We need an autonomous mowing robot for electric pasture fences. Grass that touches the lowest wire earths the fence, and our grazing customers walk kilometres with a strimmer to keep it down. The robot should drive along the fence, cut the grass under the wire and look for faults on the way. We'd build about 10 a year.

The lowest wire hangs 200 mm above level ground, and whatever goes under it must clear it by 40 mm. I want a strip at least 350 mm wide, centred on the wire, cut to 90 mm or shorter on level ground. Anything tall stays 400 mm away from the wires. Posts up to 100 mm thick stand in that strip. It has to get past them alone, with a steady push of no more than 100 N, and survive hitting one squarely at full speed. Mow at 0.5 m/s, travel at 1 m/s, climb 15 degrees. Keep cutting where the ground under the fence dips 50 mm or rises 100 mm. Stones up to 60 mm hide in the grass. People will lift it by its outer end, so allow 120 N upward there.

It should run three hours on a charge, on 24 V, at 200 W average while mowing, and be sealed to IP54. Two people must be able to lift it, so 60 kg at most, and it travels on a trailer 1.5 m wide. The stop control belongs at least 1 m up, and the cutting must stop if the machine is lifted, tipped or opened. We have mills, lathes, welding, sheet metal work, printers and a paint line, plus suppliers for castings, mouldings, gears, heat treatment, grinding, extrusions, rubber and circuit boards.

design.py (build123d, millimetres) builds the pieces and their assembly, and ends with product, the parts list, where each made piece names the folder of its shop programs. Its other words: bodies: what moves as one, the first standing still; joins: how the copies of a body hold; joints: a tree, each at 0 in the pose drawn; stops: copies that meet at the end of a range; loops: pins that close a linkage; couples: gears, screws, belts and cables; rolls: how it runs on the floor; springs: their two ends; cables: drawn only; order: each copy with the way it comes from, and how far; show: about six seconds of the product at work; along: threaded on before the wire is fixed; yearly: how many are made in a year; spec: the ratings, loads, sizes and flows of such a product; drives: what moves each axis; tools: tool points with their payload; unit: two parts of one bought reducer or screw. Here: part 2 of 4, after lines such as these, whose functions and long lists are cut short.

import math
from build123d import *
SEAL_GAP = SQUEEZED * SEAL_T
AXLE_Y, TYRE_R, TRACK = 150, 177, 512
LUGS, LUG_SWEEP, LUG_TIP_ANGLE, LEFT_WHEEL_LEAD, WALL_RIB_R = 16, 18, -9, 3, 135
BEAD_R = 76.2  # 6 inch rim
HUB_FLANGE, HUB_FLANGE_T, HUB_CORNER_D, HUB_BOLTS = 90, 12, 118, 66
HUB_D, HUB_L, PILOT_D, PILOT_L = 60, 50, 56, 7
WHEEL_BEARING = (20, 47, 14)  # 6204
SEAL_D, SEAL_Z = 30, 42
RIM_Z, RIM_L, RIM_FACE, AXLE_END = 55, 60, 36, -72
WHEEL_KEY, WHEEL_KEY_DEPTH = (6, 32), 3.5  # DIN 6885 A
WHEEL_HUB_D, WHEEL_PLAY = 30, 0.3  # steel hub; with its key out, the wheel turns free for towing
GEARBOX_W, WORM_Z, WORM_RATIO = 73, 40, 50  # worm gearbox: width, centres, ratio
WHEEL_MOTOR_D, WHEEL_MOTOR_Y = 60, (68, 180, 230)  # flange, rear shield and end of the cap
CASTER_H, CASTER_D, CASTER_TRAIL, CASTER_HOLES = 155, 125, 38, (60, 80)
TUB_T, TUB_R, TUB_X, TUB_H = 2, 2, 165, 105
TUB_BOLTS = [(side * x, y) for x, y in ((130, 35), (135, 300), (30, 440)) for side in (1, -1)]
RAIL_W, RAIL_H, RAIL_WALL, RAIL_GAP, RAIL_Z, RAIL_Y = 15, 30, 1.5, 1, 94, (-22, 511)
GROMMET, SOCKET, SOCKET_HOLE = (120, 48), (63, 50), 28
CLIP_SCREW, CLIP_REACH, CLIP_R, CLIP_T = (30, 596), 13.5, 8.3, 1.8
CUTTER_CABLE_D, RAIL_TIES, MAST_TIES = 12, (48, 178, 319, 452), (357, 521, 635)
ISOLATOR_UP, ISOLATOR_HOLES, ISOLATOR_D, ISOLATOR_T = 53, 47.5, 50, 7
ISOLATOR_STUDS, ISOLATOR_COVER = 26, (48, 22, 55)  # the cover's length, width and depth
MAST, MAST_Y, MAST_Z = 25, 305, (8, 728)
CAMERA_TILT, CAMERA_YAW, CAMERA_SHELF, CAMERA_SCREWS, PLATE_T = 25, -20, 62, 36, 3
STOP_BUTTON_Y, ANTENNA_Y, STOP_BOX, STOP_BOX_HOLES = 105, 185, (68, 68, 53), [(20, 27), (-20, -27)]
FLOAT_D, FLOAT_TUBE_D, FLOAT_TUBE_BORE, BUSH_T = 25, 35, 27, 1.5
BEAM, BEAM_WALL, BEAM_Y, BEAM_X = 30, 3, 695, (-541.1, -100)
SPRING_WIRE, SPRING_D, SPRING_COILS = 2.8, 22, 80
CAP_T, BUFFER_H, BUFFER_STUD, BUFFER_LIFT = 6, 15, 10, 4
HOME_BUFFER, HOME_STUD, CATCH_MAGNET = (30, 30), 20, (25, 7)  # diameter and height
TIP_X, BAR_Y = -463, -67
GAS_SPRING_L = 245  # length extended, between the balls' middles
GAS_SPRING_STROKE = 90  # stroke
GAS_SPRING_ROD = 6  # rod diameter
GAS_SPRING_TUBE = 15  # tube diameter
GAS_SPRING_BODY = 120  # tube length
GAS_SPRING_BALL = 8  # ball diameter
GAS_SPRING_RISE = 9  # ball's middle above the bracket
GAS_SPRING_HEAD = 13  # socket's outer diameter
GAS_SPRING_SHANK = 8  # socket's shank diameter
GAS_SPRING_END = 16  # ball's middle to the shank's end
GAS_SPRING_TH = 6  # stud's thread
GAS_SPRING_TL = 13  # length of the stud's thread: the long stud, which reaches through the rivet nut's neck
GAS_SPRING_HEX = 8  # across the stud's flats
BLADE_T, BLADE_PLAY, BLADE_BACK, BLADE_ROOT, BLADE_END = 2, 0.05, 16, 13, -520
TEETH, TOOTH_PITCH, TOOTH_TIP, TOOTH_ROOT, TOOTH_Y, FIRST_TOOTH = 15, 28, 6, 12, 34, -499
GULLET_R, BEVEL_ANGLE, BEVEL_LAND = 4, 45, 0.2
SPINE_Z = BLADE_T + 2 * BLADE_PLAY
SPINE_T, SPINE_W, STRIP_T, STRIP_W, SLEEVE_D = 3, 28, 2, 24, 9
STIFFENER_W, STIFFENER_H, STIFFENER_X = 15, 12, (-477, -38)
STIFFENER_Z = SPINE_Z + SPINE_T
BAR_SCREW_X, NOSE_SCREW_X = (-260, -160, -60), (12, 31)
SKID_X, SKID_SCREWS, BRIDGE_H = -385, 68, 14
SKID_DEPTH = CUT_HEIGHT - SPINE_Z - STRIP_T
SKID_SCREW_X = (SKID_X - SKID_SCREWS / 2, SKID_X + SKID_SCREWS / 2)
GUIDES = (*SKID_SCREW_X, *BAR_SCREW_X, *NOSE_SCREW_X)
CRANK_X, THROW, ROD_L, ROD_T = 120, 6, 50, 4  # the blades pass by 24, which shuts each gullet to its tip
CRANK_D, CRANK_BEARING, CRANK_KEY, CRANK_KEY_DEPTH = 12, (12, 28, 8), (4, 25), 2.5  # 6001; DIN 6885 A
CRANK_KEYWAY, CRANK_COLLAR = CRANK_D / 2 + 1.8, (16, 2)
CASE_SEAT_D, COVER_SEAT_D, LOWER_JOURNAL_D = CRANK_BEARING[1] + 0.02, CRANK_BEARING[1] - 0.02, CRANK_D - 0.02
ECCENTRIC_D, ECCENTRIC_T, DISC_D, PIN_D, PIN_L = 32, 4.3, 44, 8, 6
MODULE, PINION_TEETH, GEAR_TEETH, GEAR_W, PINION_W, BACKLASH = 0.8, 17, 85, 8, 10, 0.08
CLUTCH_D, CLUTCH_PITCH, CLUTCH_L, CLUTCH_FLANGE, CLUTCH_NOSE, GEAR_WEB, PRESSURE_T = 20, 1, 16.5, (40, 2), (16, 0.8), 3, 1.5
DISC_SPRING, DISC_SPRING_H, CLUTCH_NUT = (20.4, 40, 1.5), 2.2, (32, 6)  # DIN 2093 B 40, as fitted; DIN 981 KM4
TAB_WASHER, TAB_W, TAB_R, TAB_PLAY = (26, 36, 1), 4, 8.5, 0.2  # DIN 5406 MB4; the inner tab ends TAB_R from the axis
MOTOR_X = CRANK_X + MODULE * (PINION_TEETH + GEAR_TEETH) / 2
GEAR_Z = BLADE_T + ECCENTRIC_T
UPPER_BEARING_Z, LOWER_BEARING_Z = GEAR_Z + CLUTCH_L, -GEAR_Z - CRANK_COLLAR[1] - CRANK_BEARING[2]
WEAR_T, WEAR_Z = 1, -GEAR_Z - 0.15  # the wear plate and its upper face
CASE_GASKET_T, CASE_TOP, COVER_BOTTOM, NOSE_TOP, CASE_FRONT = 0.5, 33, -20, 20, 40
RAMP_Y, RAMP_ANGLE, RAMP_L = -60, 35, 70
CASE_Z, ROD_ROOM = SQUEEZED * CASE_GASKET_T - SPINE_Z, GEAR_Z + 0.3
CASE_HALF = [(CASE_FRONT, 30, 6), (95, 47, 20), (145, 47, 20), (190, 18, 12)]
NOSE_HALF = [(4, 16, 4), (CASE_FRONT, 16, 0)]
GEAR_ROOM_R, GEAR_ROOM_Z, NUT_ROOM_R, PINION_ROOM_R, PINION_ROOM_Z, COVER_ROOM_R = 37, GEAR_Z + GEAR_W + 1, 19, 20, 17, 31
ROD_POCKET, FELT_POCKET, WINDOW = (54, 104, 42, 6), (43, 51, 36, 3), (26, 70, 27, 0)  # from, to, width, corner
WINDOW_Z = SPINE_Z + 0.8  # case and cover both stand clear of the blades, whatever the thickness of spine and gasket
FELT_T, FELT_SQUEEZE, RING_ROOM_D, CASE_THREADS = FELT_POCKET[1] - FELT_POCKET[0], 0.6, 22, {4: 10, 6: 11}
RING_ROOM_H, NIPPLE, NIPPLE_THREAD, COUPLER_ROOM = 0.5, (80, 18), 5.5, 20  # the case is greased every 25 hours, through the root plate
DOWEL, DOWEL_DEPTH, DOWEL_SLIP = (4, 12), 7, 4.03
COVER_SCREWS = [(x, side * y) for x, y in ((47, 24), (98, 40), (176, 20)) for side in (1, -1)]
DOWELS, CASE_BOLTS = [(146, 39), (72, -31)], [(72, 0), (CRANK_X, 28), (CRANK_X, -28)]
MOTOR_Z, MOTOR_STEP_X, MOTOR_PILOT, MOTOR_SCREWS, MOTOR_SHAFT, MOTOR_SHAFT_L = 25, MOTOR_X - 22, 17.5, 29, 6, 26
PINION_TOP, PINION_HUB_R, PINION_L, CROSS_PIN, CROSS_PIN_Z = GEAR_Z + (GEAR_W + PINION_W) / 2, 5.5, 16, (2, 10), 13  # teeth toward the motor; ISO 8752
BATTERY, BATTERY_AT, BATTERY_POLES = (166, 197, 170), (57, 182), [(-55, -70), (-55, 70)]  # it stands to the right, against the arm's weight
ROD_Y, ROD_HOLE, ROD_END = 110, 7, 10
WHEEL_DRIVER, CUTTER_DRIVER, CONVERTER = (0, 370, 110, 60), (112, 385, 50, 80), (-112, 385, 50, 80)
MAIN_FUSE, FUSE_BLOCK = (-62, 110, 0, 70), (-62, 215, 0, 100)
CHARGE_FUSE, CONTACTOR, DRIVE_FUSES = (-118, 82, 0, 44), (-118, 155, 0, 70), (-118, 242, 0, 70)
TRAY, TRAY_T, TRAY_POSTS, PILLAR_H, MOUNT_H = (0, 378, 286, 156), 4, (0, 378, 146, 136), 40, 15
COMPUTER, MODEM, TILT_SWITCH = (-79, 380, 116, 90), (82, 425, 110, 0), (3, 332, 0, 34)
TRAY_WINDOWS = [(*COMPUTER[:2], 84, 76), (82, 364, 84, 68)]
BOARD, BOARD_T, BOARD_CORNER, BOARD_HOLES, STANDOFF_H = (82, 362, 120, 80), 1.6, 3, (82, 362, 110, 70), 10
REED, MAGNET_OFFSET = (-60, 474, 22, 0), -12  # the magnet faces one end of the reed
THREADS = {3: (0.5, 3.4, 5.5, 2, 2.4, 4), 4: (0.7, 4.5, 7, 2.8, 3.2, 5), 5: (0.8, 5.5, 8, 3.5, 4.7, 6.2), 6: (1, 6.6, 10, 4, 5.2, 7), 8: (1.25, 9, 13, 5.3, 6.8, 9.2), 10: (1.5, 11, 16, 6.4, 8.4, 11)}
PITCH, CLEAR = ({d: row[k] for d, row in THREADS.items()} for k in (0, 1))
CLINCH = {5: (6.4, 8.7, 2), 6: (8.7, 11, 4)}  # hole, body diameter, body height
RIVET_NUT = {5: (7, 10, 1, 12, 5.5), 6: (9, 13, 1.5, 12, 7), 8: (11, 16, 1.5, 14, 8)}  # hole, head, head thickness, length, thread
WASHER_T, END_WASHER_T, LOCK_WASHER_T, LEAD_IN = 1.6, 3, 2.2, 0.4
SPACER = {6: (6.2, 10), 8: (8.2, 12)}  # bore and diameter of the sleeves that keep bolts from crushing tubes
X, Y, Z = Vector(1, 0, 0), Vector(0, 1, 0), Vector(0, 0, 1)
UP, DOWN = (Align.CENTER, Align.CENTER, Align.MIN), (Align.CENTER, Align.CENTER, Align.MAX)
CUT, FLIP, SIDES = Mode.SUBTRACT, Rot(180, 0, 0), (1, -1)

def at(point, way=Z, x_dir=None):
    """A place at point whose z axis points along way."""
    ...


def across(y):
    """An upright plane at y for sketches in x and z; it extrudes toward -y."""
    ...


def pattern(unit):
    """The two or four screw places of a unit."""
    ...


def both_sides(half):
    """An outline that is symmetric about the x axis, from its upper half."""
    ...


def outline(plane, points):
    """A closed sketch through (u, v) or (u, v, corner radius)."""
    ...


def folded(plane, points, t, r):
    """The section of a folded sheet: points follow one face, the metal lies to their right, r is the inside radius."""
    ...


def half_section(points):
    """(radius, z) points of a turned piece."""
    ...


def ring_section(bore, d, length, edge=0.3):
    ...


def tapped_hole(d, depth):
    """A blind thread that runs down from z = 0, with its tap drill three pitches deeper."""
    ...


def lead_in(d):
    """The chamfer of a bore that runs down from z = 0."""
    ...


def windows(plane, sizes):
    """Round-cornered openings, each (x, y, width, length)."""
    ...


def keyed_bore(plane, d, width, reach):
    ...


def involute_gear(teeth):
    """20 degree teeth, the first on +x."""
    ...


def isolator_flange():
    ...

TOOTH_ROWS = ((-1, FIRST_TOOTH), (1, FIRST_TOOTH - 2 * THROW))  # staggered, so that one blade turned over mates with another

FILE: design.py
GULLETS = [Pos(first + (k + 0.5) * TOOTH_PITCH, 0) * Rot(0, 0, 90 - 90 * side) for side, first in TOOTH_ROWS for k in range(TEETH - 1)]
BLADE_PIN_X, BLADE_EYE = CRANK_X - ROD_L, PIN_D + 0.06


def gullet(z=0):
    """The gap between two teeth, open toward +y."""
    low, flare = (TOOTH_PITCH - TOOTH_ROOT) / 2, (TOOTH_ROOT - TOOTH_TIP) / 2 / (TOOTH_Y - BLADE_BACK)
    top = TOOTH_Y + 3
    high = low + flare * (top - BLADE_BACK)
    return outline(Plane.XY.offset(z), [(-high, top), (-low, BLADE_BACK, GULLET_R), (low, BLADE_BACK, GULLET_R), (high, top)])


def gullet_cut(low, high, taper):
    with BuildPart() as cut:
        extrude(gullet(low), high - low, taper=taper)
    return cut.part


def blade_blank(stock=0):
    """The blade before its teeth are bevelled, with grinding stock on both faces; the origin is its driving pin."""
    edges, base, t = [], Plane.XY.offset(-stock), BLADE_T + 2 * stock
    for side, first in TOOTH_ROWS:
        last = first + (TEETH - 1) * TOOTH_PITCH
        points = [(BLADE_END, BLADE_BACK, 2), (first - TOOTH_ROOT / 2, BLADE_BACK, 1), (first - TOOTH_TIP / 2, TOOTH_Y, 0), (last + TOOTH_TIP / 2, TOOTH_Y, 0), (last + TOOTH_ROOT / 2 + 0.5, BLADE_ROOT, 4), (11, BLADE_ROOT, 10)]
        edges += [(x, side * y, r) for x, y, r in points[::side]]
    with BuildPart() as blank:
        extrude(outline(base, edges), t)
        with Locations(*GULLETS):
            add(gullet_cut(-stock, BLADE_T + stock, 0), mode=CUT)
        with BuildSketch(base):
            for a, b in [(x, x) for x in GUIDES[:-2]] + [NOSE_SCREW_X]:
                with Locations(((a + b) / 2 - BLADE_PIN_X, 0)):
                    SlotCenterToCenter(b - a + 2 * THROW + 1, SLEEVE_D + 0.3)
            Circle(BLADE_EYE / 2)
        extrude(amount=t, mode=CUT)
    return blank.part


def make_blade():
    with BuildPart() as blade:
        add(blade_blank())
        with Locations(*GULLETS):
            add(gullet_cut(BEVEL_LAND, BLADE_T, BEVEL_ANGLE - 90), mode=CUT)
    return blade.part


def flat_strip(x0, width, t):
    with BuildPart() as strip:
        extrude(outline(Plane.XY, both_sides([(x0, width / 2, 6), (CASE_FRONT - 1, width / 2, 2)])), t)
        with Locations(*[(x, 0) for x in GUIDES]):
            Hole(6.2 / 2, t)
    return strip.part


def make_spine():
    with BuildPart() as spine:
        add(flat_strip(STIFFENER_X[0] - 3, SPINE_W, SPINE_T))
        with Locations((TIP_X, 0)):
            Hole(CLEAR[8] / 2, SPINE_T)
    return spine.part


def make_guide_strip():
    return flat_strip(GUIDES[0] - 20, STRIP_W, STRIP_T)


def make_stiffener():
    with BuildPart() as bar:
        extrude(outline(Plane.XY, both_sides([(x, STIFFENER_W / 2, 0) for x in STIFFENER_X])), STIFFENER_H)
        for places, d in (([TIP_X], 8), (BAR_SCREW_X, 6), (SKID_SCREW_X, CLEAR[6])):
            with Locations(*[(x, 0) for x in places]):
                Hole(d / 2, STIFFENER_H)
    return bar.part


SLEEVE = (6.2, SLEEVE_D, 2 * SPINE_Z)


def make_guide_sleeve():
    with BuildPart() as sleeve:
        revolve(ring_section(*SLEEVE, 0.2), Axis.Z)
    return sleeve.part


def make_skid_bridge():
    t, top, end = STRIP_T, BRIDGE_H, SKID_SCREWS / 2 + 10
    with BuildPart() as bridge:
        extrude(folded(Plane.XZ, [(-end, t), (-23, t), (-15, top), (15, top), (23, t), (end, t)], t, t), STRIP_W / 2, both=True)
        with GridLocations(SKID_SCREWS, 0, 2, 1):
            Hole(CLEAR[6] / 2, t)
    return bridge.part


def make_skid():  # it trails behind the bar
    with BuildPart() as skid:
        for z, trail, long, wide in ((0, 0, 92, 26), (-15, 3, 90, 32), (-30, 18, 76, 38), (-48, 38, 62, 42), (-62, 52, 48, 40), (-SKID_DEPTH, 60, 28, 26)):
            with BuildSketch(Plane(origin=(0, trail, z))):
                Ellipse(long / 2, wide / 2)
        loft()
        with GridLocations(SKID_SCREWS, 0, 2, 1):
            Hole(3.5, 14)
    return skid.part


# ================================================================ Cutter drive
def pocket(z, size):
    x0, x1, width, corner = size
    return outline(Plane.XY.offset(z), both_sides([(x0, width / 2, corner), (x1, width / 2, corner)]))


CASE_OUTLINE = both_sides([NOSE_HALF[0], (NOSE_HALF[1][0] - 12, NOSE_HALF[1][1], 10), *CASE_HALF])
SEAT_TOP = UPPER_BEARING_Z + CRANK_BEARING[2] + 0.2


def make_gear_case():
    with BuildPart() as case:
        extrude(outline(Plane.XY.offset(CASE_Z), CASE_OUTLINE), CASE_TOP - CASE_Z)
        with Locations((CASE_FRONT, 0, 0)):  # the nose, which takes the spine
            with Locations((0, 0, STIFFENER_Z)):
                Box(60, 80, 20, align=(Align.MAX, Align.CENTER, Align.MAX), mode=CUT)
            with Locations((0, 0, NOSE_TOP)):
                Box(60, 80, 20, align=(Align.MAX, Align.CENTER, Align.MIN), mode=CUT)
        with Locations((MOTOR_STEP_X, 0, MOTOR_Z)):  # the motor stands on a step, close to the mesh
            Box(60, 100, 20, align=(Align.MIN, Align.CENTER, Align.MIN), mode=CUT)
        extrude(pocket(CASE_Z, WINDOW), WINDOW_Z - CASE_Z, mode=CUT)
        for size in (ROD_POCKET, FELT_POCKET):
            extrude(pocket(CASE_Z, size), ROD_ROOM - CASE_Z, mode=CUT)
        for x, r, top in ((CRANK_X, GEAR_ROOM_R, GEAR_ROOM_Z), (CRANK_X, NUT_ROOM_R, UPPER_BEARING_Z), (CRANK_X, CASE_SEAT_D / 2, SEAT_TOP), (CRANK_X, RING_ROOM_D / 2, SEAT_TOP + RING_ROOM_H), (MOTOR_X, PINION_ROOM_R, PINION_ROOM_Z), (MOTOR_X, MOTOR_PILOT / 2, MOTOR_Z)):
            with Locations((x, 0, CASE_Z)):
                Cylinder(r, top - CASE_Z, align=UP, mode=CUT)
        for places, d in (([(MOTOR_X, side * MOTOR_SCREWS / 2) for side in (1, -1)], CLEAR[4]), ([(x, 0) for x in NOSE_SCREW_X], 6), ([NIPPLE], 6 - PITCH[6])):
            with Locations(*places):
                Hole(d / 2, CASE_TOP)
        with Locations(*[at((x, y, CASE_Z), -Z) for x, y in COVER_SCREWS]):
            add(tapped_hole(4, CASE_THREADS[4]), mode=CUT)
        with Locations(*[(x, y, CASE_Z) for x, y in DOWELS]):
            Hole(DOWEL[0] / 2, DOWEL_DEPTH)
        with Locations(*[(x, y, CASE_TOP) for x, y in [*CASE_BOLTS, NIPPLE]]):
            add(tapped_hole(6, CASE_THREADS[6]), mode=CUT)
        for place, d in ((at((CRANK_X, 0, UPPER_BEARING_Z), -Z), CASE_SEAT_D), (at((MOTOR_X, 0, MOTOR_Z)), MOTOR_PILOT)):
            with Locations(place):
                add(lead_in(d), mode=CUT)
    return case.part


COVER_FLOOR = WEAR_Z - WEAR_T


def make_gear_cover():
    with BuildPart() as cover:
        extrude(outline(Plane.XY.offset(COVER_BOTTOM), both_sides(CASE_HALF)), -SPINE_Z - COVER_BOTTOM)
        for size, z in ((ROD_POCKET, COVER_FLOOR), (FELT_POCKET, -ROD_ROOM), (WINDOW, -WINDOW_Z)):
            extrude(pocket(z, size), -z, mode=CUT)
        for r, z in ((COVER_ROOM_R, COVER_FLOOR), (COVER_SEAT_D / 2, LOWER_BEARING_Z), (RING_ROOM_D / 2, LOWER_BEARING_Z - 1)):
            with Locations((CRANK_X, 0, z)):
                Cylinder(r, -z, align=UP, mode=CUT)
        for places, d in ((COVER_SCREWS, CLEAR[4]), (DOWELS, DOWEL_SLIP)):
            with Locations(*places):
                Hole(d / 2, -COVER_BOTTOM)
        with Locations((CRANK_X, 0, COVER_FLOOR)):
            add(lead_in(COVER_SEAT_D), mode=CUT)
    return cover.part


def make_wear_plate():
    """The lower rod runs on it; it lies in the cover's pocket, which keeps it from turning."""
    with BuildPart() as plate:
        with BuildSketch():
            add(pocket(0, ROD_POCKET))
            with Locations((CRANK_X, 0)):
                Circle(COVER_ROOM_R)
            offset(amount=-0.3)
            with Locations((CRANK_X, 0)):
                Circle(CRANK_COLLAR[0] / 2 + 1, mode=CUT)
        extrude(amount=WEAR_T)
    return plate.part


def make_inner_shoe():
    """Its ramp lifts the carrier over stones and stumps that the gear case would strike."""
    t, flat, back = PLATE_T, RAMP_Y + 10, CASE_HALF[-1][0]
    tip = Vector(RAMP_Y, 0) + (X * -RAMP_L).rotate(Axis.Z, -RAMP_ANGLE)
    with BuildPart() as shoe:
        extrude(folded(Plane.YZ.offset(CASE_FRONT), [(tip.X, tip.Y), (RAMP_Y, 0), (flat, 0)], t, t + 1), back - CASE_FRONT)
        fillet(shoe.edges().filter_by(lambda edge: abs(edge.length - t) < 0.01).group_by(Axis.Y)[0], 15)
        extrude(outline(Plane.XY.offset(-t), [(CASE_FRONT, flat), (back, flat), *CASE_HALF[::-1]]), t)
        with Locations(*COVER_SCREWS):
            Hole(CLEAR[4] / 2, t)
    return shoe.part


def make_case_gasket():
    with BuildPart() as gasket:
        extrude(outline(Plane.XY, both_sides(CASE_HALF)), CASE_GASKET_T)
        for size in (ROD_POCKET, FELT_POCKET, WINDOW):
            extrude(pocket(0, size), CASE_GASKET_T, mode=CUT)
        for places, r in (([(CRANK_X, 0)], GEAR_ROOM_R), ([(MOTOR_X, 0)], PINION_ROOM_R), (COVER_SCREWS + DOWELS, CLEAR[4] / 2)):
            with Locations(*places):
                Hole(r, CASE_GASKET_T)
    return gasket.part


def make_felt_wiper():
    """One lies in the case and one in the cover; their legs meet, and so close round the blades."""
    half, high, slot = FELT_POCKET[2] / 2 + FELT_SQUEEZE, ROD_ROOM + FELT_SQUEEZE, BLADE_T + BLADE_PLAY
    with BuildPart() as felt:
        extrude(outline(Plane.XY, [(side * x, y) for side in SIDES for x, y in [(BLADE_ROOT, slot), (BLADE_ROOT, 0), (half, 0), (half, high)][::side]]), FELT_T)
    return felt.part


CRANK_TOP, COLLAR_Z = UPPER_BEARING_Z + CRANK_BEARING[2], -GEAR_Z - CRANK_COLLAR[1]
CRANK_KEY_Z = COLLAR_Z + 0.2 + CRANK_KEY[1] / 2  # its straight flank begins at the lower eccentric
CRANKSHAFT = [(LOWER_JOURNAL_D / 2 - 0.5, LOWER_BEARING_Z), (LOWER_JOURNAL_D / 2, LOWER_BEARING_Z + 0.5), (LOWER_JOURNAL_D / 2, COLLAR_Z), (CRANK_COLLAR[0] / 2, COLLAR_Z),
              (CRANK_COLLAR[0] / 2, -GEAR_Z), (CRANK_D / 2, -GEAR_Z), (CRANK_D / 2, CRANK_TOP - 0.5), (CRANK_D / 2 - 0.5, CRANK_TOP)]
CRANK_BORE = CRANK_D + 0.02


def make_crankshaft():
    with BuildPart() as shaft:
        revolve(half_section([(0, LOWER_BEARING_Z), *CRANKSHAFT, (0, CRANK_TOP)]), Axis.Z)
        with BuildSketch(Plane(at((CRANK_D / 2 - CRANK_KEY_DEPTH, 0, CRANK_KEY_Z), X))):
            SlotOverall(CRANK_KEY[1], CRANK_KEY[0])
        extrude(amount=CRANK_D, mode=CUT)
    return shaft.part


def crank_bore():
    return keyed_bore(Plane.XY, CRANK_BORE, CRANK_KEY[0], CRANK_KEYWAY)


def make_eccentric():
    """The keyway stands square to the throw, so the second one, turned over, throws the other way."""
    with BuildPart() as eccentric:
        with Locations((0, THROW)):
            Cylinder(ECCENTRIC_D / 2, ECCENTRIC_T, align=UP)
        chamfer(eccentric.edges().filter_by(GeomType.CIRCLE), 0.3)
        extrude(crank_bore(), ECCENTRIC_T, mode=CUT)
    return eccentric.part


def make_crank_disc():
    with BuildPart() as disc:
        Cylinder(DISC_D / 2, 2 * BLADE_T, align=UP)
        chamfer(disc.edges().filter_by(GeomType.CIRCLE), 0.3)
        extrude(crank_bore(), 2 * BLADE_T, mode=CUT)
    return disc.part


WEB_Z, GEAR_BORE, GEAR_RECESS = (CLUTCH_FLANGE[1], CLUTCH_FLANGE[1] + GEAR_WEB), CLUTCH_D + 0.04, CLUTCH_FLANGE[0] + 2


def make_gear():
    with BuildPart() as gear:
        extrude(involute_gear(GEAR_TEETH), GEAR_W)
        Hole(GEAR_BORE / 2, GEAR_W)
        for z, face in zip(WEB_Z, (-1, GEAR_W + 1)):
            revolve(half_section([(0, z), (GEAR_RECESS / 2, z, 0.5), (GEAR_RECESS / 2, face), (0, face)]), Axis.Z, mode=CUT)
        for z, way in zip(WEB_Z, (-Z, Z)):
            with Locations(at((0, 0, z), way)):
                add(lead_in(GEAR_BORE), mode=CUT)
    return gear.part


NOSE_Z = CLUTCH_L - CLUTCH_NOSE[1]
CLUTCH_HUB = [(CLUTCH_FLANGE[0] / 2, 0), (CLUTCH_FLANGE[0] / 2, WEB_Z[0]), (CLUTCH_D / 2, WEB_Z[0]), (CLUTCH_D / 2, NOSE_Z - 0.6), (CLUTCH_D / 2 - 0.6, NOSE_Z), (CLUTCH_NOSE[0] / 2, NOSE_Z), (CLUTCH_NOSE[0] / 2, CLUTCH_L)]

SPRING_Z = WEB_Z[1] + PRESSURE_T
TAB_SLOT = (CLUTCH_L, 2 * (CLUTCH_L - WEB_Z[1]) + TAB_W + TAB_PLAY, TAB_W + TAB_PLAY)  # middle, length and width; it runs out at the nose


def make_clutch_hub():
    with BuildPart() as hub:
        revolve(half_section([(0, 0), *CLUTCH_HUB, (0, CLUTCH_L)]), Axis.Z)
        with Locations(FLIP):
            add(lead_in(CRANK_BORE), mode=CUT)
        extrude(crank_bore(), CLUTCH_L, mode=CUT)
        with BuildSketch(Plane(at((TAB_PLAY - TAB_R, 0, TAB_SLOT[0]), -X))):
            SlotOverall(*TAB_SLOT[1:])
        extrude(amount=TAB_W, mode=CUT)
    return hub.part


def tabbed_bore():
    """The hole of a washer whose tab lies in the clutch hub's slot."""
    with BuildSketch() as sketch:
        Circle(CLUTCH_D / 2 + 0.1)
        with Locations((-TAB_R, 0)):
            Rectangle(TAB_W, TAB_W, align=(Align.MAX, Align.CENTER), mode=CUT)
        with Locations(*[(-CLUTCH_D / 2, side * (TAB_W / 2 + 0.8)) for side in SIDES]):  # relief at the tab's root
            Circle(0.8)
    return sketch.sketch


def make_pressure_washer():
    """It takes the gear's drag when the clutch slips, so that none reaches spring or nut."""
    with BuildPart() as washer:
        Cylinder(CLUTCH_FLANGE[0] / 2, PRESSURE_T, align=UP)
        extrude(tabbed_bore(), PRESSURE_T, mode=CUT)
    return washer.part


PINION_BORE = MOTOR_SHAFT + 0.02


def make_pinion():
    with BuildPart() as pinion:
        extrude(involute_gear(PINION_TEETH), PINION_W)
        Cylinder(PINION_HUB_R, PINION_L, align=UP)
        Hole(PINION_BORE / 2, PINION_L)
        with Locations(at((0, 0, CROSS_PIN_Z), X)):
            Hole(CROSS_PIN[0] / 2, PINION_HUB_R)
    return pinion.part


BIG_EYE, SMALL_EYE = ECCENTRIC_D + 0.05, PIN_D - 0.03


def make_connecting_rod():
    big, small = ECCENTRIC_D / 2 + 5, PIN_D / 2 + 5
    lean = math.asin((big - small) / ROD_L)
    flank = [(x - r * math.sin(lean), r * math.cos(lean), 0) for x, r in ((0, big), (-ROD_L, small))]
    with BuildPart() as rod:
        extrude(outline(Plane.XY, both_sides(flank)), ROD_T)
        for x, r, bore in ((0, big, BIG_EYE), (-ROD_L, small, SMALL_EYE)):
            with Locations((x, 0)):
                Cylinder(r, ROD_T, align=UP)
                Hole(bore / 2, ROD_T)
    return rod.part


def make_blade_pin():
    with BuildPart() as pin:
        Cylinder(PIN_D / 2, PIN_L, align=UP)
        chamfer(pin.edges().filter_by(GeomType.CIRCLE), 0.2)
    return pin.part


# ================================================================ Trays and board
def make_battery_tray():
    x, y, lip, bend = BATTERY[0] / 2 + 5, BATTERY[1] / 2 + 5, 22, TUB_T + TUB_R + 2
    with BuildPart() as tray:
        extrude(folded(Plane.XZ, [(x, lip), (x, 0), (-x, 0), (-x, lip)], TUB_T, TUB_R), y - bend, both=True)
        for start in (bend - x, 18):
            extrude(folded(Plane.YZ.offset(start), [(y, lip), (y, 0), (-y, 0), (-y, lip)], TUB_T, TUB_R), x - bend - 18)
        with BuildSketch():
            RectangleRounded(30, 2 * (ROD_Y + ROD_END), 6)
        extrude(amount=TUB_T)
        with GridLocations(0, 2 * ROD_Y, 1, 2):
            Hole(ROD_HOLE / 2, TUB_T)
    return tray.part


CLAMP_BAR = (25, 2 * (ROD_Y + ROD_END), 6)


def make_clamp_bar():
    with BuildPart() as bar:
        Box(*CLAMP_BAR, align=UP)
        with GridLocations(0, 2 * ROD_Y, 1, 2):
            Hole(ROD_HOLE / 2, CLAMP_BAR[2])
    return bar.part


TRAY_SCREWS = pattern(COMPUTER) + pattern(MODEM) + pattern(TILT_SWITCH)


def make_cable_bracket():
    """The cutter's cable is tied to its finger, just inside the grommet."""
    (x, y), wall, bend = TUB_BOLTS[0], GROMMET[0] - CUTTER_CABLE_D / 2 - PLATE_T, 2 * PLATE_T + 2
    low, high = (GROMMET[1] - TUB_T + way * CUTTER_CABLE_D / 2 for way in (-1, 1))
    finger = [(y + 11, bend), (y + 11, high, 6), (13, high), (13, high + 3), (8, high + 3, 2), (8, low - 3, 2), (13, low - 3), (13, low), (y - 11, low), (y - 11, bend)]
    with BuildPart() as bracket:
        extrude(folded(across(y + 11), [(x + 12, 0), (wall, 0), (wall, bend)], PLATE_T, PLATE_T + 1), 22)
        extrude(outline(Plane.YZ.offset(wall), finger), PLATE_T)
        with Locations((x, y)):
            Hole(CLEAR[6] / 2, PLATE_T)
    return bracket.part


def make_electronics_tray():
    with BuildPart() as tray:
        with BuildSketch():
            with Locations(TRAY[:2]):
                RectangleRounded(*TRAY[2:], 8)
        extrude(amount=TRAY_T)
        extrude(windows(Plane.XY, TRAY_WINDOWS), TRAY_T, mode=CUT)
        for places, d in ((pattern(TRAY_POSTS), 5), (TRAY_SCREWS, 4), (pattern(BOARD_HOLES), 3)):
            with Locations(*places):
                Hole(d / 2, TRAY_T)
    return tray.part


def make_control_board():
    with BuildPart() as board:
        with BuildSketch():
            RectangleRounded(*BOARD[2:], BOARD_CORNER)
        extrude(amount=BOARD_T)
        with GridLocations(*BOARD_HOLES[2:], 2, 2):
            Hole(3.2 / 2, BOARD_T)
    return board.part


# ================================================================ Bought: wheels, gearmotors and caster
def make_tyre():
    """3.50-6 tiller tyre; the lugs alternate in a chevron that points the way it rolls."""
    back, step = -TYRE_R * math.radians(LUG_SWEEP), 360 / LUGS
    with BuildPart() as lug:
        with BuildSketch(Plane.XZ):
            with BuildLine():
                ThreePointArc((168, 43), (152, 46), (138, 40))
                Polyline((138, 40), (138, -40), (168, -43))
                ThreePointArc((168, -43), (TYRE_R, 0), (168, 43))
            make_face()
        revolve(axis=Axis.Z, revolution_arc=-45)
        extrude(outline(Plane.YZ.offset(100), [(-1, 1), (-9, -6), (0.55 * back - 15, 17), (back - 18, 50), (back + 1, 50), (0.55 * back - 1, 22)]), 90, mode=Mode.INTERSECT)
    hands = (lug.part, lug.part.mirror(Plane.XY))
    with BuildPart() as tyre:
        revolve(half_section(both_sides([(BEAD_R, 24, 0), (BEAD_R, 32, 0), (88, 33, 0), (118, 45, 40), (150, 43, 22), (TYRE_R - 11, 15, 40)])), Axis.Z)
        revolve(half_section([(TYRE_R - 13, -0.8), (TYRE_R - 10, -0.4), (TYRE_R - 10, 0.4), (TYRE_R - 13, 0.8)]), Axis.Z)  # mould seam
        revolve(half_section(both_sides([(WALL_RIB_R - 1.5, 45, 0.6), (WALL_RIB_R + 1.5, 45, 0.6)])), Axis.Z)  # the rib on each wall, where the lugs end
        add([hands[k % 2].rotate(Axis.Z, 2 + k * step / 2) for k in range(2 * LUGS)])
        revolve(half_section(both_sides([(BEAD_R - 1, 24, 0), (92, 26, 0), (119, 38, 34), (147, 36, 16), (TYRE_R - 18, 13, 34)])), Axis.Z, mode=CUT)
    return tyre.part


def make_rim():
    band = [(BEAD_R - 12, 14, 0), (BEAD_R - 5, 22, 0), (BEAD_R - 5, RIM_FACE, 0), (86, RIM_FACE, 1), (86, 32.8, 0), (BEAD_R, 32, 0), (BEAD_R, 20, 0), (BEAD_R - 8, 12, 0)]
    rib = outline(Plane.XZ, [(16, 5), (BEAD_R - 10, 5), (BEAD_R - 4, 21), (BEAD_R - 4, 30), (42, 22, 30), (16, 33)])
    with BuildPart() as rim:
        revolve(half_section(both_sides(band)), Axis.Z)
        revolve(half_section([(0, RIM_FACE - RIM_L), (20, RIM_FACE - RIM_L), (20, 2), (BEAD_R - 10, 2), (BEAD_R - 10, 7), (21, 7), (19, RIM_FACE), (0, RIM_FACE)]), Axis.Z)
        for k in range(8):
            extrude(Rot(0, 0, 45 * k) * rib, 2.5, both=True)
        Hole(WHEEL_HUB_D / 2, RIM_L)
    return rim.part


def make_wheel_hub():  # knurled outside and moulded into the rim
    with BuildPart() as hub:
        with Locations((0, 0, RIM_FACE)):
            Cylinder(WHEEL_HUB_D / 2, RIM_L, align=DOWN)
        extrude(keyed_bore(Plane.XY, 20.02, WHEEL_KEY[0], 12.8), RIM_L, both=True, mode=CUT)
    return hub.part


def along_y(points):
    """A half section (radius, y) about the y axis."""
    return outline(Plane.XY, points)


def make_worm_gearbox():
    half, flange = GEARBOX_W / 2, WHEEL_MOTOR_Y[0]
    with BuildPart() as box:
        extrude(outline(Plane.YZ, [(-49, -49, 10), (49, -49, 10), (49, 71, 6), (-49, 71, 6)]), half, both=True)
        with Locations(*[(x, 0, z) for x in (-18, -6, 6, 18) for z in (-49, 71)]):  # cooling ribs
            Box(6, 100, 10, mode=CUT)
        with Locations(at((0, 45, WORM_Z), Y)):
            Cylinder(WHEEL_MOTOR_D / 2, flange - 45, align=UP)
        with Locations(at((0, -40, WORM_Z), Y)):
            Cylinder(13, 75, align=UP, mode=CUT)
            Cylinder(6.1, flange + 40, align=UP, mode=CUT)
        with Locations(at((0, 0, 0), X)):
            Cylinder(36, 30, mode=CUT)
            Hole(15.05, half)
        for side in (1, -1):
            with Locations(at((side * half, 0, 0), X * side)):
                Hole(PILOT_D / 2 + 0.03, 4)
                with GridLocations(HUB_BOLTS, HUB_BOLTS, 2, 2):
                    Hole(8 / 2, 18)
    return box.part


def make_worm_wheel():  # with its hollow shaft
    with BuildPart() as wheel:
        Cylinder(15, GEARBOX_W - 10)
        Cylinder(WORM_Z - 10, 22)
        Cylinder(20, 29.9)  # thrust shoulders
        extrude(keyed_bore(Plane.XY, 18.02, WHEEL_KEY[0], 11.8), GEARBOX_W, both=True, mode=CUT)
    return wheel.part


def make_wheel_motor():
    (y0, y1, _), r = WHEEL_MOTOR_Y, WHEEL_MOTOR_D / 2
    with BuildPart() as motor:
        revolve(along_y([(6.1, y0), (r, y0), (r, y1), (4.1, y1), (4.1, y1 - 8), (20, y1 - 8), (20, y0 + 8), (6.1, y0 + 8)]), Axis.Y)
    return motor.part


def make_wheel_rotor():  # armature, worm and brake shaft
    y0, y1, y2 = WHEEL_MOTOR_Y
    with BuildPart() as rotor:
        revolve(along_y([(0, -39), (6, -39), (6, -18), (9.5, -18), (9.5, 18), (6, 18), (6, y0 + 14), (19.5, y0 + 14), (19.5, y1 - 18), (4, y1 - 18), (4, y2 - 9), (0, y2 - 9)]), Axis.Y)
    return rotor.part


def make_brake_magnet():
    y = WHEEL_MOTOR_Y[1]
    with BuildPart() as magnet:
        revolve(along_y([(22, y), (27, y), (27, y + 29), (7.5, y + 29), (7.5, y + 5.2), (22, y + 5.2)]), Axis.Y)
    return magnet.part


def make_brake_disc():
    y = WHEEL_MOTOR_Y[1] + 0.1
    with BuildPart() as disc:
        revolve(along_y([(4, y), (20, y), (20, y + 5), (7, y + 5), (7, y + 10), (4, y + 10)]), Axis.Y)
    return disc.part


def make_wheel_encoder():
    y = WHEEL_MOTOR_Y[1] + 29
    with BuildPart() as encoder:
        revolve(along_y([(4.1, y), (17, y), (17, y + 15, 2), (0, y + 15), (0, y + 13), (4.1, y + 13)]), Axis.Y)
    return encoder.part


def make_motor_cap():
    (_, y1, y2), r = WHEEL_MOTOR_Y, WHEEL_MOTOR_D / 2
    with BuildPart() as cap:
        revolve(along_y([(r - 2, y1), (r, y1), (r, y2, 5), (0, y2), (0, y2 - 2), (r - 2, y2 - 2, 3)]), Axis.Y)
        with Locations(at((1 - r, y2 - 14, 0), -X)):
            Cylinder(7, 13, align=UP)
            Cylinder(4.2, 30, mode=CUT)
    return cap.part


def make_caster_plate():
    with BuildPart() as plate:
        with BuildSketch():
            RectangleRounded(85, 100, 7.5)
            with GridLocations(*CASTER_HOLES, 2, 2):
                Circle(CLEAR[8] / 2, mode=CUT)
        extrude(amount=-3)
        revolve(half_section([(0, -3), (23, -3), (29, -8), (6, -8), (6, -17.2), (9, -17.2), (6, -20), (0, -20)]), Axis.Z)
    return plate.part


CASTER_AXLE = (0, CASTER_TRAIL, CASTER_D / 2 - CASTER_H)


def make_caster_fork():
    _, y, z = CASTER_AXLE
    with BuildPart() as fork:
        extrude(folded(Plane.XZ, [(-25, z - 14), (-25, -14), (25, -14), (25, z - 14)], 3, 4), 60, both=True)
        extrude(outline(Plane.YZ, [(-32, -14), (32, -14), (y + 14, z - 13, 12), (y - 8, z - 13, 10), (-32, -26)]), 30, both=True, mode=Mode.INTERSECT)
        revolve(half_section([(0, -14), (32, -14), (29, -8.2), (0, -8.2)]), Axis.Z)
        Hole(6.1, 20)
        with Locations(at(CASTER_AXLE, X)):
            Cylinder(5, 66)
        for side in (1, -1):
            extrude(hexagon(Plane(at((side * 25, y, z), X * side)), 16), 6.5)
    return fork.part


def make_caster_wheel():
    with BuildPart() as wheel:
        revolve(half_section(both_sides([(5.1, 21.8, 0), (11, 21.8, 0), (11, 8, 0), (42, 8, 0), (47, 18.5, 0), (CASTER_D / 2, 18.5, 6)])), Axis.Z)
    return wheel.part

# ================================================================ Bought: springs, buffers and cutter motor
def make_relief_spring(length):
    """Stretched between two sleeves that lie along y, at z = 0 and z = length."""
    r, wire = (SPRING_D - SPRING_WIRE) / 2, SPRING_WIRE / 2
    eye = r - wire - SPACER[6][1] / 2
    start = eye + r + 5
    with BuildPart() as spring:
        with BuildLine():
            coil = Helix((length - 2 * start) / SPRING_COILS, length - 2 * start, r, center=(0, 0, start))
            hook = ThreePointArc((-0.8 * r, 0, eye + 0.6 * r), (0, 0, eye - r), (r, 0, eye))
            neck = Spline(hook @ 1, (r, -3, start - 3), coil @ 0, tangents=(hook % 1, coil % 0))
            add([Pos(0, 0, length) * FLIP * edge for edge in (hook, neck)])
        with BuildSketch(Plane(hook @ 0, z_dir=hook % 0)):
            Circle(wire)
        sweep()
    return spring.part


def make_ball_socket():
    with BuildPart() as socket:  # its shank points along x
        with Locations((0, 0, GAS_SPRING_RISE - 0.3 * GAS_SPRING_BALL)):
            Cylinder(GAS_SPRING_HEAD / 2, GAS_SPRING_BALL, align=(Align.CENTER, Align.CENTER, Align.MIN))
        fillet(socket.faces().sort_by(Axis.Z)[-1].edges(), 0.15 * GAS_SPRING_BALL)
        with Locations(Location((0.4 * GAS_SPRING_HEAD, 0, GAS_SPRING_RISE), (0, 90, 0))):
            Cylinder(GAS_SPRING_SHANK / 2, GAS_SPRING_END - 0.4 * GAS_SPRING_HEAD, align=(Align.CENTER, Align.CENTER, Align.MIN))
        with Locations((0, 0, GAS_SPRING_RISE)):
            Sphere(GAS_SPRING_BALL / 2 + 0.1, mode=Mode.SUBTRACT)
    return socket.part


def make_gas_spring_tube():
    with BuildPart() as tube:
        with Locations(Location((GAS_SPRING_END, 0, GAS_SPRING_RISE), (0, 90, 0))):
            Cylinder(GAS_SPRING_TUBE / 2, GAS_SPRING_BODY, align=(Align.CENTER, Align.CENTER, Align.MIN))
        fillet(tube.faces().sort_by(Axis.X)[0].edges(), 0.2 * GAS_SPRING_TUBE)
        fillet(tube.faces().sort_by(Axis.X)[-1].edges(), 0.1 * GAS_SPRING_TUBE)
        with Locations(Location((GAS_SPRING_END + GAS_SPRING_BODY - 0.6 * GAS_SPRING_TUBE, 0, GAS_SPRING_RISE), (0, 90, 0))):
            Torus(GAS_SPRING_TUBE / 2 + 0.6, 1.2, mode=Mode.SUBTRACT)  # the groove rolled in to hold the rod's guide
        with Locations(Location((GAS_SPRING_END + GAS_SPRING_BODY, 0, GAS_SPRING_RISE), (0, 90, 0))):
            Cylinder(GAS_SPRING_ROD / 2 + 0.1, GAS_SPRING_BODY - 6, align=(Align.CENTER, Align.CENTER, Align.MAX), mode=Mode.SUBTRACT)
        add(make_ball_socket())
    return tube.part


def make_gas_spring_rod():
    with BuildPart() as rod:
        with Locations(Location((GAS_SPRING_L - GAS_SPRING_END, 0, GAS_SPRING_RISE), (0, 90, 0))):
            Cylinder(GAS_SPRING_ROD / 2, GAS_SPRING_L - 2 * GAS_SPRING_END - 8 - GAS_SPRING_STROKE, align=(Align.CENTER, Align.CENTER, Align.MAX))  # its inner end stops short of the tube's end when pushed in
    return rod.part


def make_ball_stud():
    up, down = (Align.CENTER, Align.CENTER, Align.MIN), (Align.CENTER, Align.CENTER, Align.MAX)
    with BuildPart() as stud:
        with BuildSketch():
            RegularPolygon(GAS_SPRING_HEX / 2, 6, major_radius=False)
        extrude(amount=0.35 * GAS_SPRING_RISE)
        Cylinder(0.27 * GAS_SPRING_BALL, GAS_SPRING_RISE, align=up)
        Cylinder(GAS_SPRING_TH / 2, GAS_SPRING_TL, align=down)
        with Locations((0, 0, GAS_SPRING_RISE)):
            Sphere(GAS_SPRING_BALL / 2)
    return stud.part


def make_buffer():
    with BuildPart() as buffer:
        revolve(half_section([*shank(6, BUFFER_STUD), (10, 0), (10, 2), (8.5, BUFFER_H, 1.5), (0, BUFFER_H)]), Axis.Z)
    return buffer.part


def make_home_buffer():  # rubber between two steel plates
    r, high = HOME_BUFFER[0] / 2, HOME_BUFFER[1]
    with BuildPart() as buffer:
        revolve(half_section([*shank(8, HOME_STUD), (r, 0), (r, 2), (r - 1, 3), (r - 1, high - 3), (r, high - 2), (r, high), (0, high)]), Axis.Z)
    return buffer.part


def make_disc_spring():
    bore, d, t = DISC_SPRING
    with BuildPart() as spring:
        revolve(half_section([(bore / 2, DISC_SPRING_H - t), (d / 2, 0), (d / 2, t), (bore / 2, DISC_SPRING_H)]), Axis.Z)
    return spring.part


def make_clutch_nut():
    d, high = CLUTCH_NUT
    with BuildPart() as nut:
        revolve(half_section([(CLUTCH_D / 2, 0), (TAB_WASHER[0] / 2, 0), (d / 2, 1.7), (d / 2, high), (CLUTCH_D / 2, high)]), Axis.Z)
        with PolarLocations(d / 2, 4):
            Box(4, 4, high, align=UP, mode=CUT)
    return nut.part


def make_tab_washer():  # one of its eleven tabs is bent up into a slot of the nut
    (ring, d, t), slot = TAB_WASHER, CLUTCH_NUT[0] / 2 - 1.8
    with BuildPart() as washer:
        revolve(half_section([(0, 0), (ring / 2, 0), (d / 2, 2), (d / 2, 2 + t), (ring / 2, t), (0, t)]), Axis.Z)
        with BuildSketch():
            Circle(ring / 2)
            with PolarLocations(ring / 2, 10, 360 / 11, 10 * 360 / 11):
                Rectangle(d - ring + 1, TAB_W - TAB_PLAY)
            add(tabbed_bore(), mode=CUT)
        extrude(amount=2 + t, mode=Mode.INTERSECT)
        extrude(outline(Plane.XZ, [(ring / 2 - 1, 0), (slot + t, 0, 1.2), (slot + t, 4), (slot, 4), (slot, t), (ring / 2 - 1, t)]), (TAB_W - TAB_PLAY) / 2, both=True)
    return washer.part


def make_cutter_motor():
    bore = MOTOR_SHAFT / 2 + 0.5
    with BuildPart() as motor:
        revolve(half_section([(bore, -4), (MOTOR_PILOT / 2 - 0.02, -4), (MOTOR_PILOT / 2 - 0.02, 0), (21, 0), (21, 82, 3), (0, 82), (0, 70), (bore, 70), (bore, 62), (11, 62), (11, 10), (bore, 10)]), Axis.Z)
        with GridLocations(0, MOTOR_SCREWS, 1, 2):
            Hole(4 / 2, 10)
        with Locations(at((0, 18, 66), Y)):  # the cable's plug, screwed on its socket
            Cylinder(9, 14, align=UP)
    return motor.part


def make_cutter_rotor():
    end, r = -MOTOR_SHAFT_L, MOTOR_SHAFT / 2
    with BuildPart() as rotor:
        revolve(half_section([(0, end), (r - 0.5, end), (r, end + 0.5), (r, 10.2), (10.5, 10.2), (10.5, 61.8), (r, 61.8), (r, 69), (0, 69)]), Axis.Z)
        with Locations(at((0, 0, PINION_TOP - CROSS_PIN_Z - MOTOR_Z), X)):
            Hole(CROSS_PIN[0] / 2, MOTOR_SHAFT)
    return rotor.part


# ================================================================ Bought: electrics
def make_isolator_body():
    with BuildPart() as body:
        extrude(isolator_flange(), ISOLATOR_T)
        fillet(body.edges().group_by(Axis.Z)[-1], 1.2)
        Cylinder(ISOLATOR_D / 2, 34, align=DOWN)
        with BuildSketch():  # insulating cover over the two M8 studs and their lugs
            SlotOverall(*ISOLATOR_COVER[:2])
        extrude(amount=-ISOLATOR_COVER[2])
        Hole(6.1, 20)
        with Locations((0, 0, -20)):  # room for the barrel's collar
            Cylinder(8.1, 3, align=UP, mode=CUT)
        with Locations((0, 0, ISOLATOR_T)):
            with GridLocations(ISOLATOR_HOLES, ISOLATOR_HOLES, 2, 2):
                CounterBoreHole(CLEAR[4] / 2, 4, 3, ISOLATOR_T)
    return body.part


def make_isolator_dial():
    with BuildPart() as dial:
        revolve(half_section([(6.1, ISOLATOR_T), (23, ISOLATOR_T), (23, ISOLATOR_T + 1.5, 1), (6.1, ISOLATOR_T + 2)]), Axis.Z)
    return dial.part


def make_isolator_barrel():
    with BuildPart() as barrel:
        revolve(half_section([(0, -19.9), (8, -19.9), (8, -17.1), (6, -17.1), (6, ISOLATOR_T + 2.1), (8.5, ISOLATOR_T + 2.1), (8.5, 27, 1.5), (5, 27), (5, 20), (0, 20)]), Axis.Z)
        with Locations((0, 0, 20)):  # slot for the key
            Box(3, 9, 12, mode=CUT)
    return barrel.part


def make_grommet():
    with BuildPart() as grommet:
        revolve(half_section([(CUTTER_CABLE_D / 2, 9), (8, 9, 1), (15, 3), (17.5, 2, 1), (17.5, 0), (12.5, 0), (12.5, -TUB_T), (14.5, -TUB_T), (13, -6), (10, -6), (10, 2), (CUTTER_CABLE_D / 2, 6)]), Axis.Z)
    return grommet.part


def make_charging_socket():
    with BuildPart() as socket:
        revolve(half_section([(0, -28), (10, -28), (10, -16), (SOCKET_HOLE / 2, -16), (SOCKET_HOLE / 2, 0), (19, 0), (19, 2.5, 1), (16.5, 3), (16, 6, 2), (6, 6.6), (5, 5.6), (0, 5.6)]), Axis.Z)
        with Locations((0, 0, 3)):  # finger notches in the cap
            with PolarLocations(16, 3, 90):
                Box(5, 7, 5, align=UP, mode=CUT)
    return socket.part


def make_battery():
    with BuildPart() as battery:
        Box(*BATTERY, align=UP)
        fillet(battery.edges().filter_by(Axis.Z), 6)
        with Locations((0, 0, BATTERY[2])):
            with Locations(*BATTERY_POLES):  # M8 terminals under insulating caps
                Cylinder(12, 14, align=UP)
    return battery.part


def boxed_unit(unit, base, body, fins=0, terminals=()):
    """A cased unit on a 3 mm foot. base: its length and width; body: those and the height; terminals: (x, y, length, width, height)."""
    with BuildPart() as case:
        Box(*base, 3, align=UP)
        fillet(case.edges().filter_by(Axis.Z), 3)
        Box(*body, align=UP)
        if fins:
            with Locations((0, 0, body[2])):
                with GridLocations(body[0] / (fins + 1), 0, fins, 1):
                    Box(3, body[1], 12, mode=CUT)
        for x, y, *size in terminals:
            with Locations((x, y)):
                Box(*size, align=UP)
        with Locations(*pattern((0, 0, *unit[2:]))):
            Hole(CLEAR[4] / 2, 3)
    return case.part


def make_wheel_driver():
    return boxed_unit(WHEEL_DRIVER, (120, 70), (96, 60, 30), 11, [(0, -35, 96, 12, 36), (0, 34, 60, 10, 18)])


def make_cutter_driver():
    return boxed_unit(CUTTER_DRIVER, (60, 90), (56, 66, 30), 6, [(0, -38, 36, 12, 34), (0, 37, 30, 10, 18)])


def make_converter():
    return boxed_unit(CONVERTER, (60, 90), (56, 66, 28), 6, [(0, -38, 36, 12, 24)])


def make_contactor():
    return boxed_unit(CONTACTOR, (44, 82), (42, 56, 50), 0, [(0, y, 14, 14, 62) for y in (-15, 15)])


def make_main_fuse():
    return boxed_unit(MAIN_FUSE, (30, 82), (26, 56, 20), 0, [(0, y, 14, 14, 30) for y in (-18, 18)])


def make_fuse_block():
    return boxed_unit(FUSE_BLOCK, (36, 112), (34, 86, 20), 0, [(0, y, 19, 5, 30) for y in (-8, 8)] + [(0, y, 14, 14, 28) for y in (-35, 35)])


def make_drive_fuse_block():
    return boxed_unit(DRIVE_FUSES, (54, 82), (52, 58, 20), 0, [(0, -20, 14, 14, 30)] + [(x, 10, 10, 34, 28) for x in (-17, 0, 17)])


def make_charge_fuse():
    return boxed_unit(CHARGE_FUSE, (20, 54), (18, 32, 16), 0, [(0, 0, 5, 19, 26)])


def make_computer():
    return boxed_unit(COMPUTER, (126, 104), (102, 104, 52), 12)


def make_modem():
    return boxed_unit(MODEM, (120, 20), (96, 30, 48))


def make_tilt_switch():
    return boxed_unit(TILT_SWITCH, (22, 44), (20, 20, 22))


def make_camera():
    with BuildPart() as camera:
        with BuildSketch(Plane.XZ):
            with Locations((0, 15)):
                RectangleRounded(175, 30, 12)
        extrude(amount=21.5, both=True)
        with Locations(*[at((x, -21.5, 15), -Y) for x in (60, -60)]):  # the two lenses
            CounterBoreHole(5, 10, 1.5, 4)
        with GridLocations(CAMERA_SCREWS, 0, 2, 1):
            Hole(4 / 2, 8)
        with Locations(at((40, 21.5, 15), Y)):  # locking USB plug
            Cylinder(5, 14, align=UP)
    return camera.part


def make_antenna():
    with BuildPart() as antenna:
        revolve(half_section([(0, -14), (6, -14), (6, 0), (30, 0), (30, 8), (24, 22, 10), (0, 22)]), Axis.Z)
    return antenna.part


def make_inductive_sensor():
    with BuildPart() as sensor:
        revolve(half_section([(0, 0), (5.4, 0), (6, 0.6), (6, 55), (4, 55), (4, 62), (0, 62)]), Axis.Z)
    return sensor.part


def make_reed_switch():
    with BuildPart() as reed:
        Box(30, 12, 6, align=UP)
        with GridLocations(REED[2], 0, 2, 1):
            Hole(CLEAR[3] / 2, 6)
    return reed.part


def make_magnet(d, high):
    with BuildPart() as magnet:
        Cylinder(d / 2, high, align=UP)
    return magnet.part


def make_stop_button_body():  # its box, with the lid over the two screws drawn open
    high = STOP_BOX[2]
    with BuildPart() as body:
        Box(*STOP_BOX, align=UP)
        fillet(body.edges().filter_by(Axis.Z), 6)
        revolve(half_section([(0, high), (14.75, high), (14.75, high + 11, 1.2), (9.2, high + 11), (9.2, high + 5), (0, high + 5)]), Axis.Z)
        Cylinder(10, 20, align=DOWN)  # cable gland
        with Locations(*[(x, y, high) for x, y in STOP_BOX_HOLES]):
            CounterBoreHole(CLEAR[4] / 2, 4.5, high - 3, high)
    return body.part


def make_stop_button_head():
    with BuildPart() as head:
        revolve(half_section([(0, 10), (9, 10), (9, 20), (20, 20, 1.5), (20, 39, 9.5), (0, 39)]), Axis.Z)
    return head.part


def make_cable_clip():  # steel band and rubber liner as one
    with BuildPart() as clip:
        with BuildSketch(Plane.XZ):
            Rectangle(CLIP_REACH + 6, CLIP_T, align=(Align.MIN, Align.MIN))
            with Locations((0, CLIP_R)):
                Circle(CLIP_R)
                Circle(CUTTER_CABLE_D / 2, mode=CUT)
        extrude(amount=6, both=True)
        with Locations((CLIP_REACH, 0)):
            Hole(5.3 / 2, CLIP_T)
    return clip.part


def make_gland(d, cable):
    with BuildPart() as gland:
        revolve(half_section([(0, -9), (d / 2, -9), (d / 2, 6), (d / 2 + 1.4, 6), (d / 2 + 1.4, d + 6, 4), (0, d + 6)]), Axis.Z)
        extrude(hexagon(Plane.XY, d + 3), 4.5)
        extrude(hexagon(Plane.XY.offset(6), d + 3), 8)
        Hole(cable / 2 + 0.1, 30)
    return gland.part


def make_vent():
    with BuildPart() as vent:
        revolve(half_section([(3, -9), (6, -9), (6, 3), (8, 3), (8, 7, 1.5), (0, 7), (0, 5), (3, 5)]), Axis.Z)
        extrude(hexagon(Plane.XY, 17), 3)
    return vent.part


def make_drain_plug():  # its labyrinth is not drawn
    with BuildPart() as plug:
        revolve(half_section([(3, -9), (6, -9), (6, 3), (7, 3), (7, 10, 1.5), (0, 10), (0, 7), (3, 7)]), Axis.Z)
        extrude(hexagon(Plane.XY, 17), 4)
        with Locations((0, 0, -9)):
            Box(14, 2.5, 9 - SEAL_GAP - TUB_T, align=UP, mode=CUT)
    return plug.part


def make_drain_nut():  # water runs in under it
    with BuildPart() as nut:
        add(make_nut(12, 17, 5))
        with PolarLocations(7.5, 6):
            Box(6, 2.5, 1.5, align=UP, mode=CUT)
    return nut.part


def make_cable_tie(corners, head):
    """Drawn tight round the outline through corners; head: where its head sits."""
    with BuildPart() as tie:
        with BuildSketch():
            bundle = add(outline(Plane.XY, corners))
            offset(amount=0.9)
            with Locations(head):
                RectangleRounded(6, 5.5, 1)
            add(bundle, mode=CUT)
        extrude(amount=1.8, both=True)
    return tie.part


RAIL_BUNDLE = [(-RAIL_W / 2, -RAIL_H / 2, 2), (RAIL_W / 2, -RAIL_H / 2, 2), (RAIL_W / 2, RAIL_H / 2 + CUTTER_CABLE_D, 7), (-RAIL_W / 2, RAIL_H / 2 + CUTTER_CABLE_D, 7)]
MAST_BUNDLE = [(-MAST / 2, -MAST / 2, 2.5), (MAST / 2, -MAST / 2, 2.5), (MAST / 2, MAST / 2 + 5.2, 3), (-MAST / 2, MAST / 2 + 5.2, 3)]
ENTRY_BUNDLE = [(x, side * CUTTER_CABLE_D / 2, r) for side in SIDES for x, r in [(CUTTER_CABLE_D / 2, 5.5), (-CUTTER_CABLE_D / 2 - PLATE_T, 0)][::side]]
BEAM_BUNDLE = [(-BEAM / 2 - 4, -BEAM / 2, 2.5), (BEAM / 2, -BEAM / 2, 2.5), (BEAM / 2, BEAM / 2, 1), (4, BEAM / 2 + CUTTER_CABLE_D, 5), (-4, BEAM / 2 + CUTTER_CABLE_D, 5), (-BEAM / 2 - 4, BEAM / 2, 2.5)]


# ================================================================ Bought: standard parts
def hexagon(plane, flats):
    with BuildSketch(plane) as sketch:
        RegularPolygon(flats / 2, 6, major_radius=False)
    return sketch.sketch


def hex_prism(flats, high):
    corner = flats / math.sqrt(3)
    with BuildPart() as prism:
        revolve(half_section([(0, 0), (flats / 2, 0), (corner + 0.1, 0.06 * flats), (corner + 0.1, high - 0.06 * flats), (flats / 2, high), (0, high)]), Axis.Z)
        extrude(hexagon(Plane.XY, flats), high, mode=Mode.INTERSECT)
    return prism.part


def shank(d, length):
    return [(0, -length), (d / 2 - 0.1 * d, -length), (d / 2, 0.1 * d - length), (d / 2, 0)]


def make_hex_bolt(d, length):  # ISO 4017
    with BuildPart() as bolt:
        add(hex_prism(*THREADS[d][2:4]))
        revolve(half_section([*shank(d, length), (0, 0)]), Axis.Z)
    return bolt.part


def make_cap_screw(d, length):  # ISO 4762
    head, key = {3: (5.5, 2.5), 4: (7, 3), 5: (8.5, 4), 6: (10, 5)}[d]
    with BuildPart() as screw:
        revolve(half_section([*shank(d, length), (head / 2, 0), (head / 2, 0.9 * d), (0.45 * head, d), (0, d)]), Axis.Z)
        extrude(hexagon(Plane.XY.offset(d), key), -0.55 * d, mode=CUT)
    return screw.part


def make_button_screw(d, length):  # ISO 7380
    head, key, high = {4: (7.6, 2.5, 2.2), 5: (9.5, 3, 2.75), 6: (10.5, 4, 3.3)}[d]
    with BuildPart() as screw:
        revolve(half_section([*shank(d, length), (head / 2, 0), (head / 2, 0.2 * high), (0.33 * head, high, 0.3 * d), (0, high)]), Axis.Z)
        extrude(hexagon(Plane.XY.offset(high), key), -0.6 * high, mode=CUT)
    return screw.part


def make_spring_pin(d, length):  # ISO 8752, as fitted
    with BuildPart() as pin:
        Cylinder(d / 2, length)
        chamfer(pin.edges().filter_by(GeomType.CIRCLE), 0.1 * d)
        Hole(0.3 * d, length)
        Box(0.12 * d, d, length, align=(Align.CENTER, Align.MAX, Align.CENTER), mode=CUT)
    return pin.part


def make_grease_nipple():  # DIN 71412 A
    with BuildPart() as nipple:
        Cylinder(6 / 2, NIPPLE_THREAD, align=DOWN)
        chamfer(nipple.edges().group_by(Axis.Z)[0], 0.6)
        extrude(Rot(0, 0, 30) * hexagon(Plane.XY, 7), 3)
        revolve(half_section([(0, 3), (3, 3), (2.45, 4.4), (2.45, 5.8), (3.25, 6.8), (3.25, 7.9), (1.6, 10.5), (0, 10.5)]), Axis.Z)
        with Locations((0, 0, 10.5)):
            Cylinder(1, 1, mode=CUT)
            with Locations((0, 0, -0.9)):
                Sphere(0.9)  # the ball that closes it
        with Locations((0, 0, 3)):
            Cylinder(1.25, NIPPLE_THREAD + 3, align=DOWN, mode=CUT)
    return nipple.part


def make_nut(d, flats, high):
    with BuildPart() as nut:
        add(hex_prism(flats, high))
        Hole(d / 2, high)
    return nut.part


def make_locknut(d):  # ISO 10511
    flats, _, high, over_all = THREADS[d][2:]
    with BuildPart() as nut:
        add(hex_prism(flats, high))
        revolve(half_section([(0, high), (0.47 * flats, high), (0.4 * flats, over_all), (0, over_all)]), Axis.Z)
        Hole(d / 2, over_all)
    return nut.part


def make_ring(bore, d, high, align=UP):
    """Washers, shims, spacers and inserts."""
    with BuildPart() as ring:
        Cylinder(d / 2, high, align=align)
        Hole(bore / 2, high)
    return ring.part


def make_lock_washer():  # DIN 127 B, pressed flat
    with BuildPart() as washer:
        add(make_ring(10.2, 18.1, LOCK_WASHER_T))
        Box(10, 0.8, LOCK_WASHER_T, align=(Align.MIN, Align.CENTER, Align.MIN), mode=CUT)
    return washer.part


def make_bearing_ring(size, outer):
    bore, d, wide = size
    split_d = bore + 0.32 * (d - bore)
    with BuildPart() as ring:
        revolve(ring_section(split_d + 0.1, d, wide) if outer else ring_section(bore, split_d, wide), Axis.Z)
    return ring.part


def make_clinch_nut(d):
    hole, body, high = CLINCH[d]
    with BuildPart() as nut:
        Cylinder(body / 2, high, align=UP)
        Cylinder(hole / 2, 0.9, align=DOWN)
        Hole(d / 2, high)
    return nut.part


def make_rivet_nut(d):
    hole, head, t, length, thread = RIVET_NUT[d]
    with BuildPart() as nut:
        revolve(half_section([(d / 2, -length), (hole / 2 - 0.4, -length), (hole / 2, 0.4 - length), (hole / 2, 0), (head / 2, 0), (head / 2, t), (d / 2 + 0.3, t), (d / 2 + 0.3, thread - length), (d / 2, thread - length)]), Axis.Z)
    return nut.part


def make_bush(d, seat, length, flange):
    bore, end = d / 2 + 0.04, BUSH_T - length
    with BuildPart() as bush:
        revolve(half_section([(bore, end), (seat / 2 - 0.7, end), (seat / 2, end + 1.2), (seat / 2, 0), (flange / 2, 0), (flange / 2, BUSH_T), (bore + 0.45, BUSH_T), (bore, BUSH_T - 0.45)]), Axis.Z)
    return bush.part


def make_shaft_seal():
    a, b = SEAL_D / 2, WHEEL_BEARING[1] / 2 + 0.1  # its rubber jacket is oversize
    with BuildPart() as seal:
        revolve(half_section([(b - 0.6, 7), (b, 6.3), (b, 0.7), (b - 0.6, 0), (b - 2.2, 0), (b - 2.4, 5), (a + 2.1, 5), (a + 2.5, 0.8), (a + 1.6, 0.3), (a, 2), (a + 1.4, 5), (a, 6.3), (a, 6.7), (a + 1.6, 7)]), Axis.Z)
    return seal.part


def make_circlip(groove, t, wide, lug, gap):
    """DIN 471 (wide > 0) or DIN 472 (wide < 0), sprung into its groove."""
    r = groove / 2
    with BuildPart() as clip:
        with BuildSketch():
            Circle(max(r, r + wide))
            Circle(min(r, r + wide), mode=CUT)
            ears = [Rot(0, 0, side * math.degrees((gap / 2 + 1.6) / r)) * Pos(0, -r - lug / 2 - math.copysign(0.1, lug)) for side in (1, -1)]
            with Locations(*ears):
                Circle(abs(lug) / 2)
                Circle(1, mode=CUT)
            Rectangle(gap, 2 * r, align=(Align.CENTER, Align.MAX), mode=CUT)
        extrude(amount=t)
    return clip.part


def make_key(width, length):  # DIN 6885 A
    with BuildPart() as key:
        with BuildSketch():
            SlotOverall(length, width)
        extrude(amount=width)
    return key.part


def make_pin(d, length, align):
    """Dowels and threaded rods."""
    with BuildPart() as pin:
        Cylinder(d / 2, length, align=align)
        chamfer(pin.edges().filter_by(GeomType.CIRCLE), 0.1 * d)
    return pin.part


def make_standoff(d, flats, high):
    with BuildPart() as standoff:
        extrude(hexagon(Plane.XY, flats), high)
        Cylinder(d / 2, d + 3, align=DOWN)
        with Locations((0, 0, high)):
            Hole(d / 2, min(high - 2, 12))
    return standoff.part


def make_rubber_mount():
    with BuildPart() as mount:
        revolve(half_section([(0, -10), (2, -10), (2, 0), (7.5, 0), (7.5, MOUNT_H), (2, MOUNT_H), (2, MOUNT_H - 6), (0, MOUNT_H - 6)]), Axis.Z)
    return mount.part
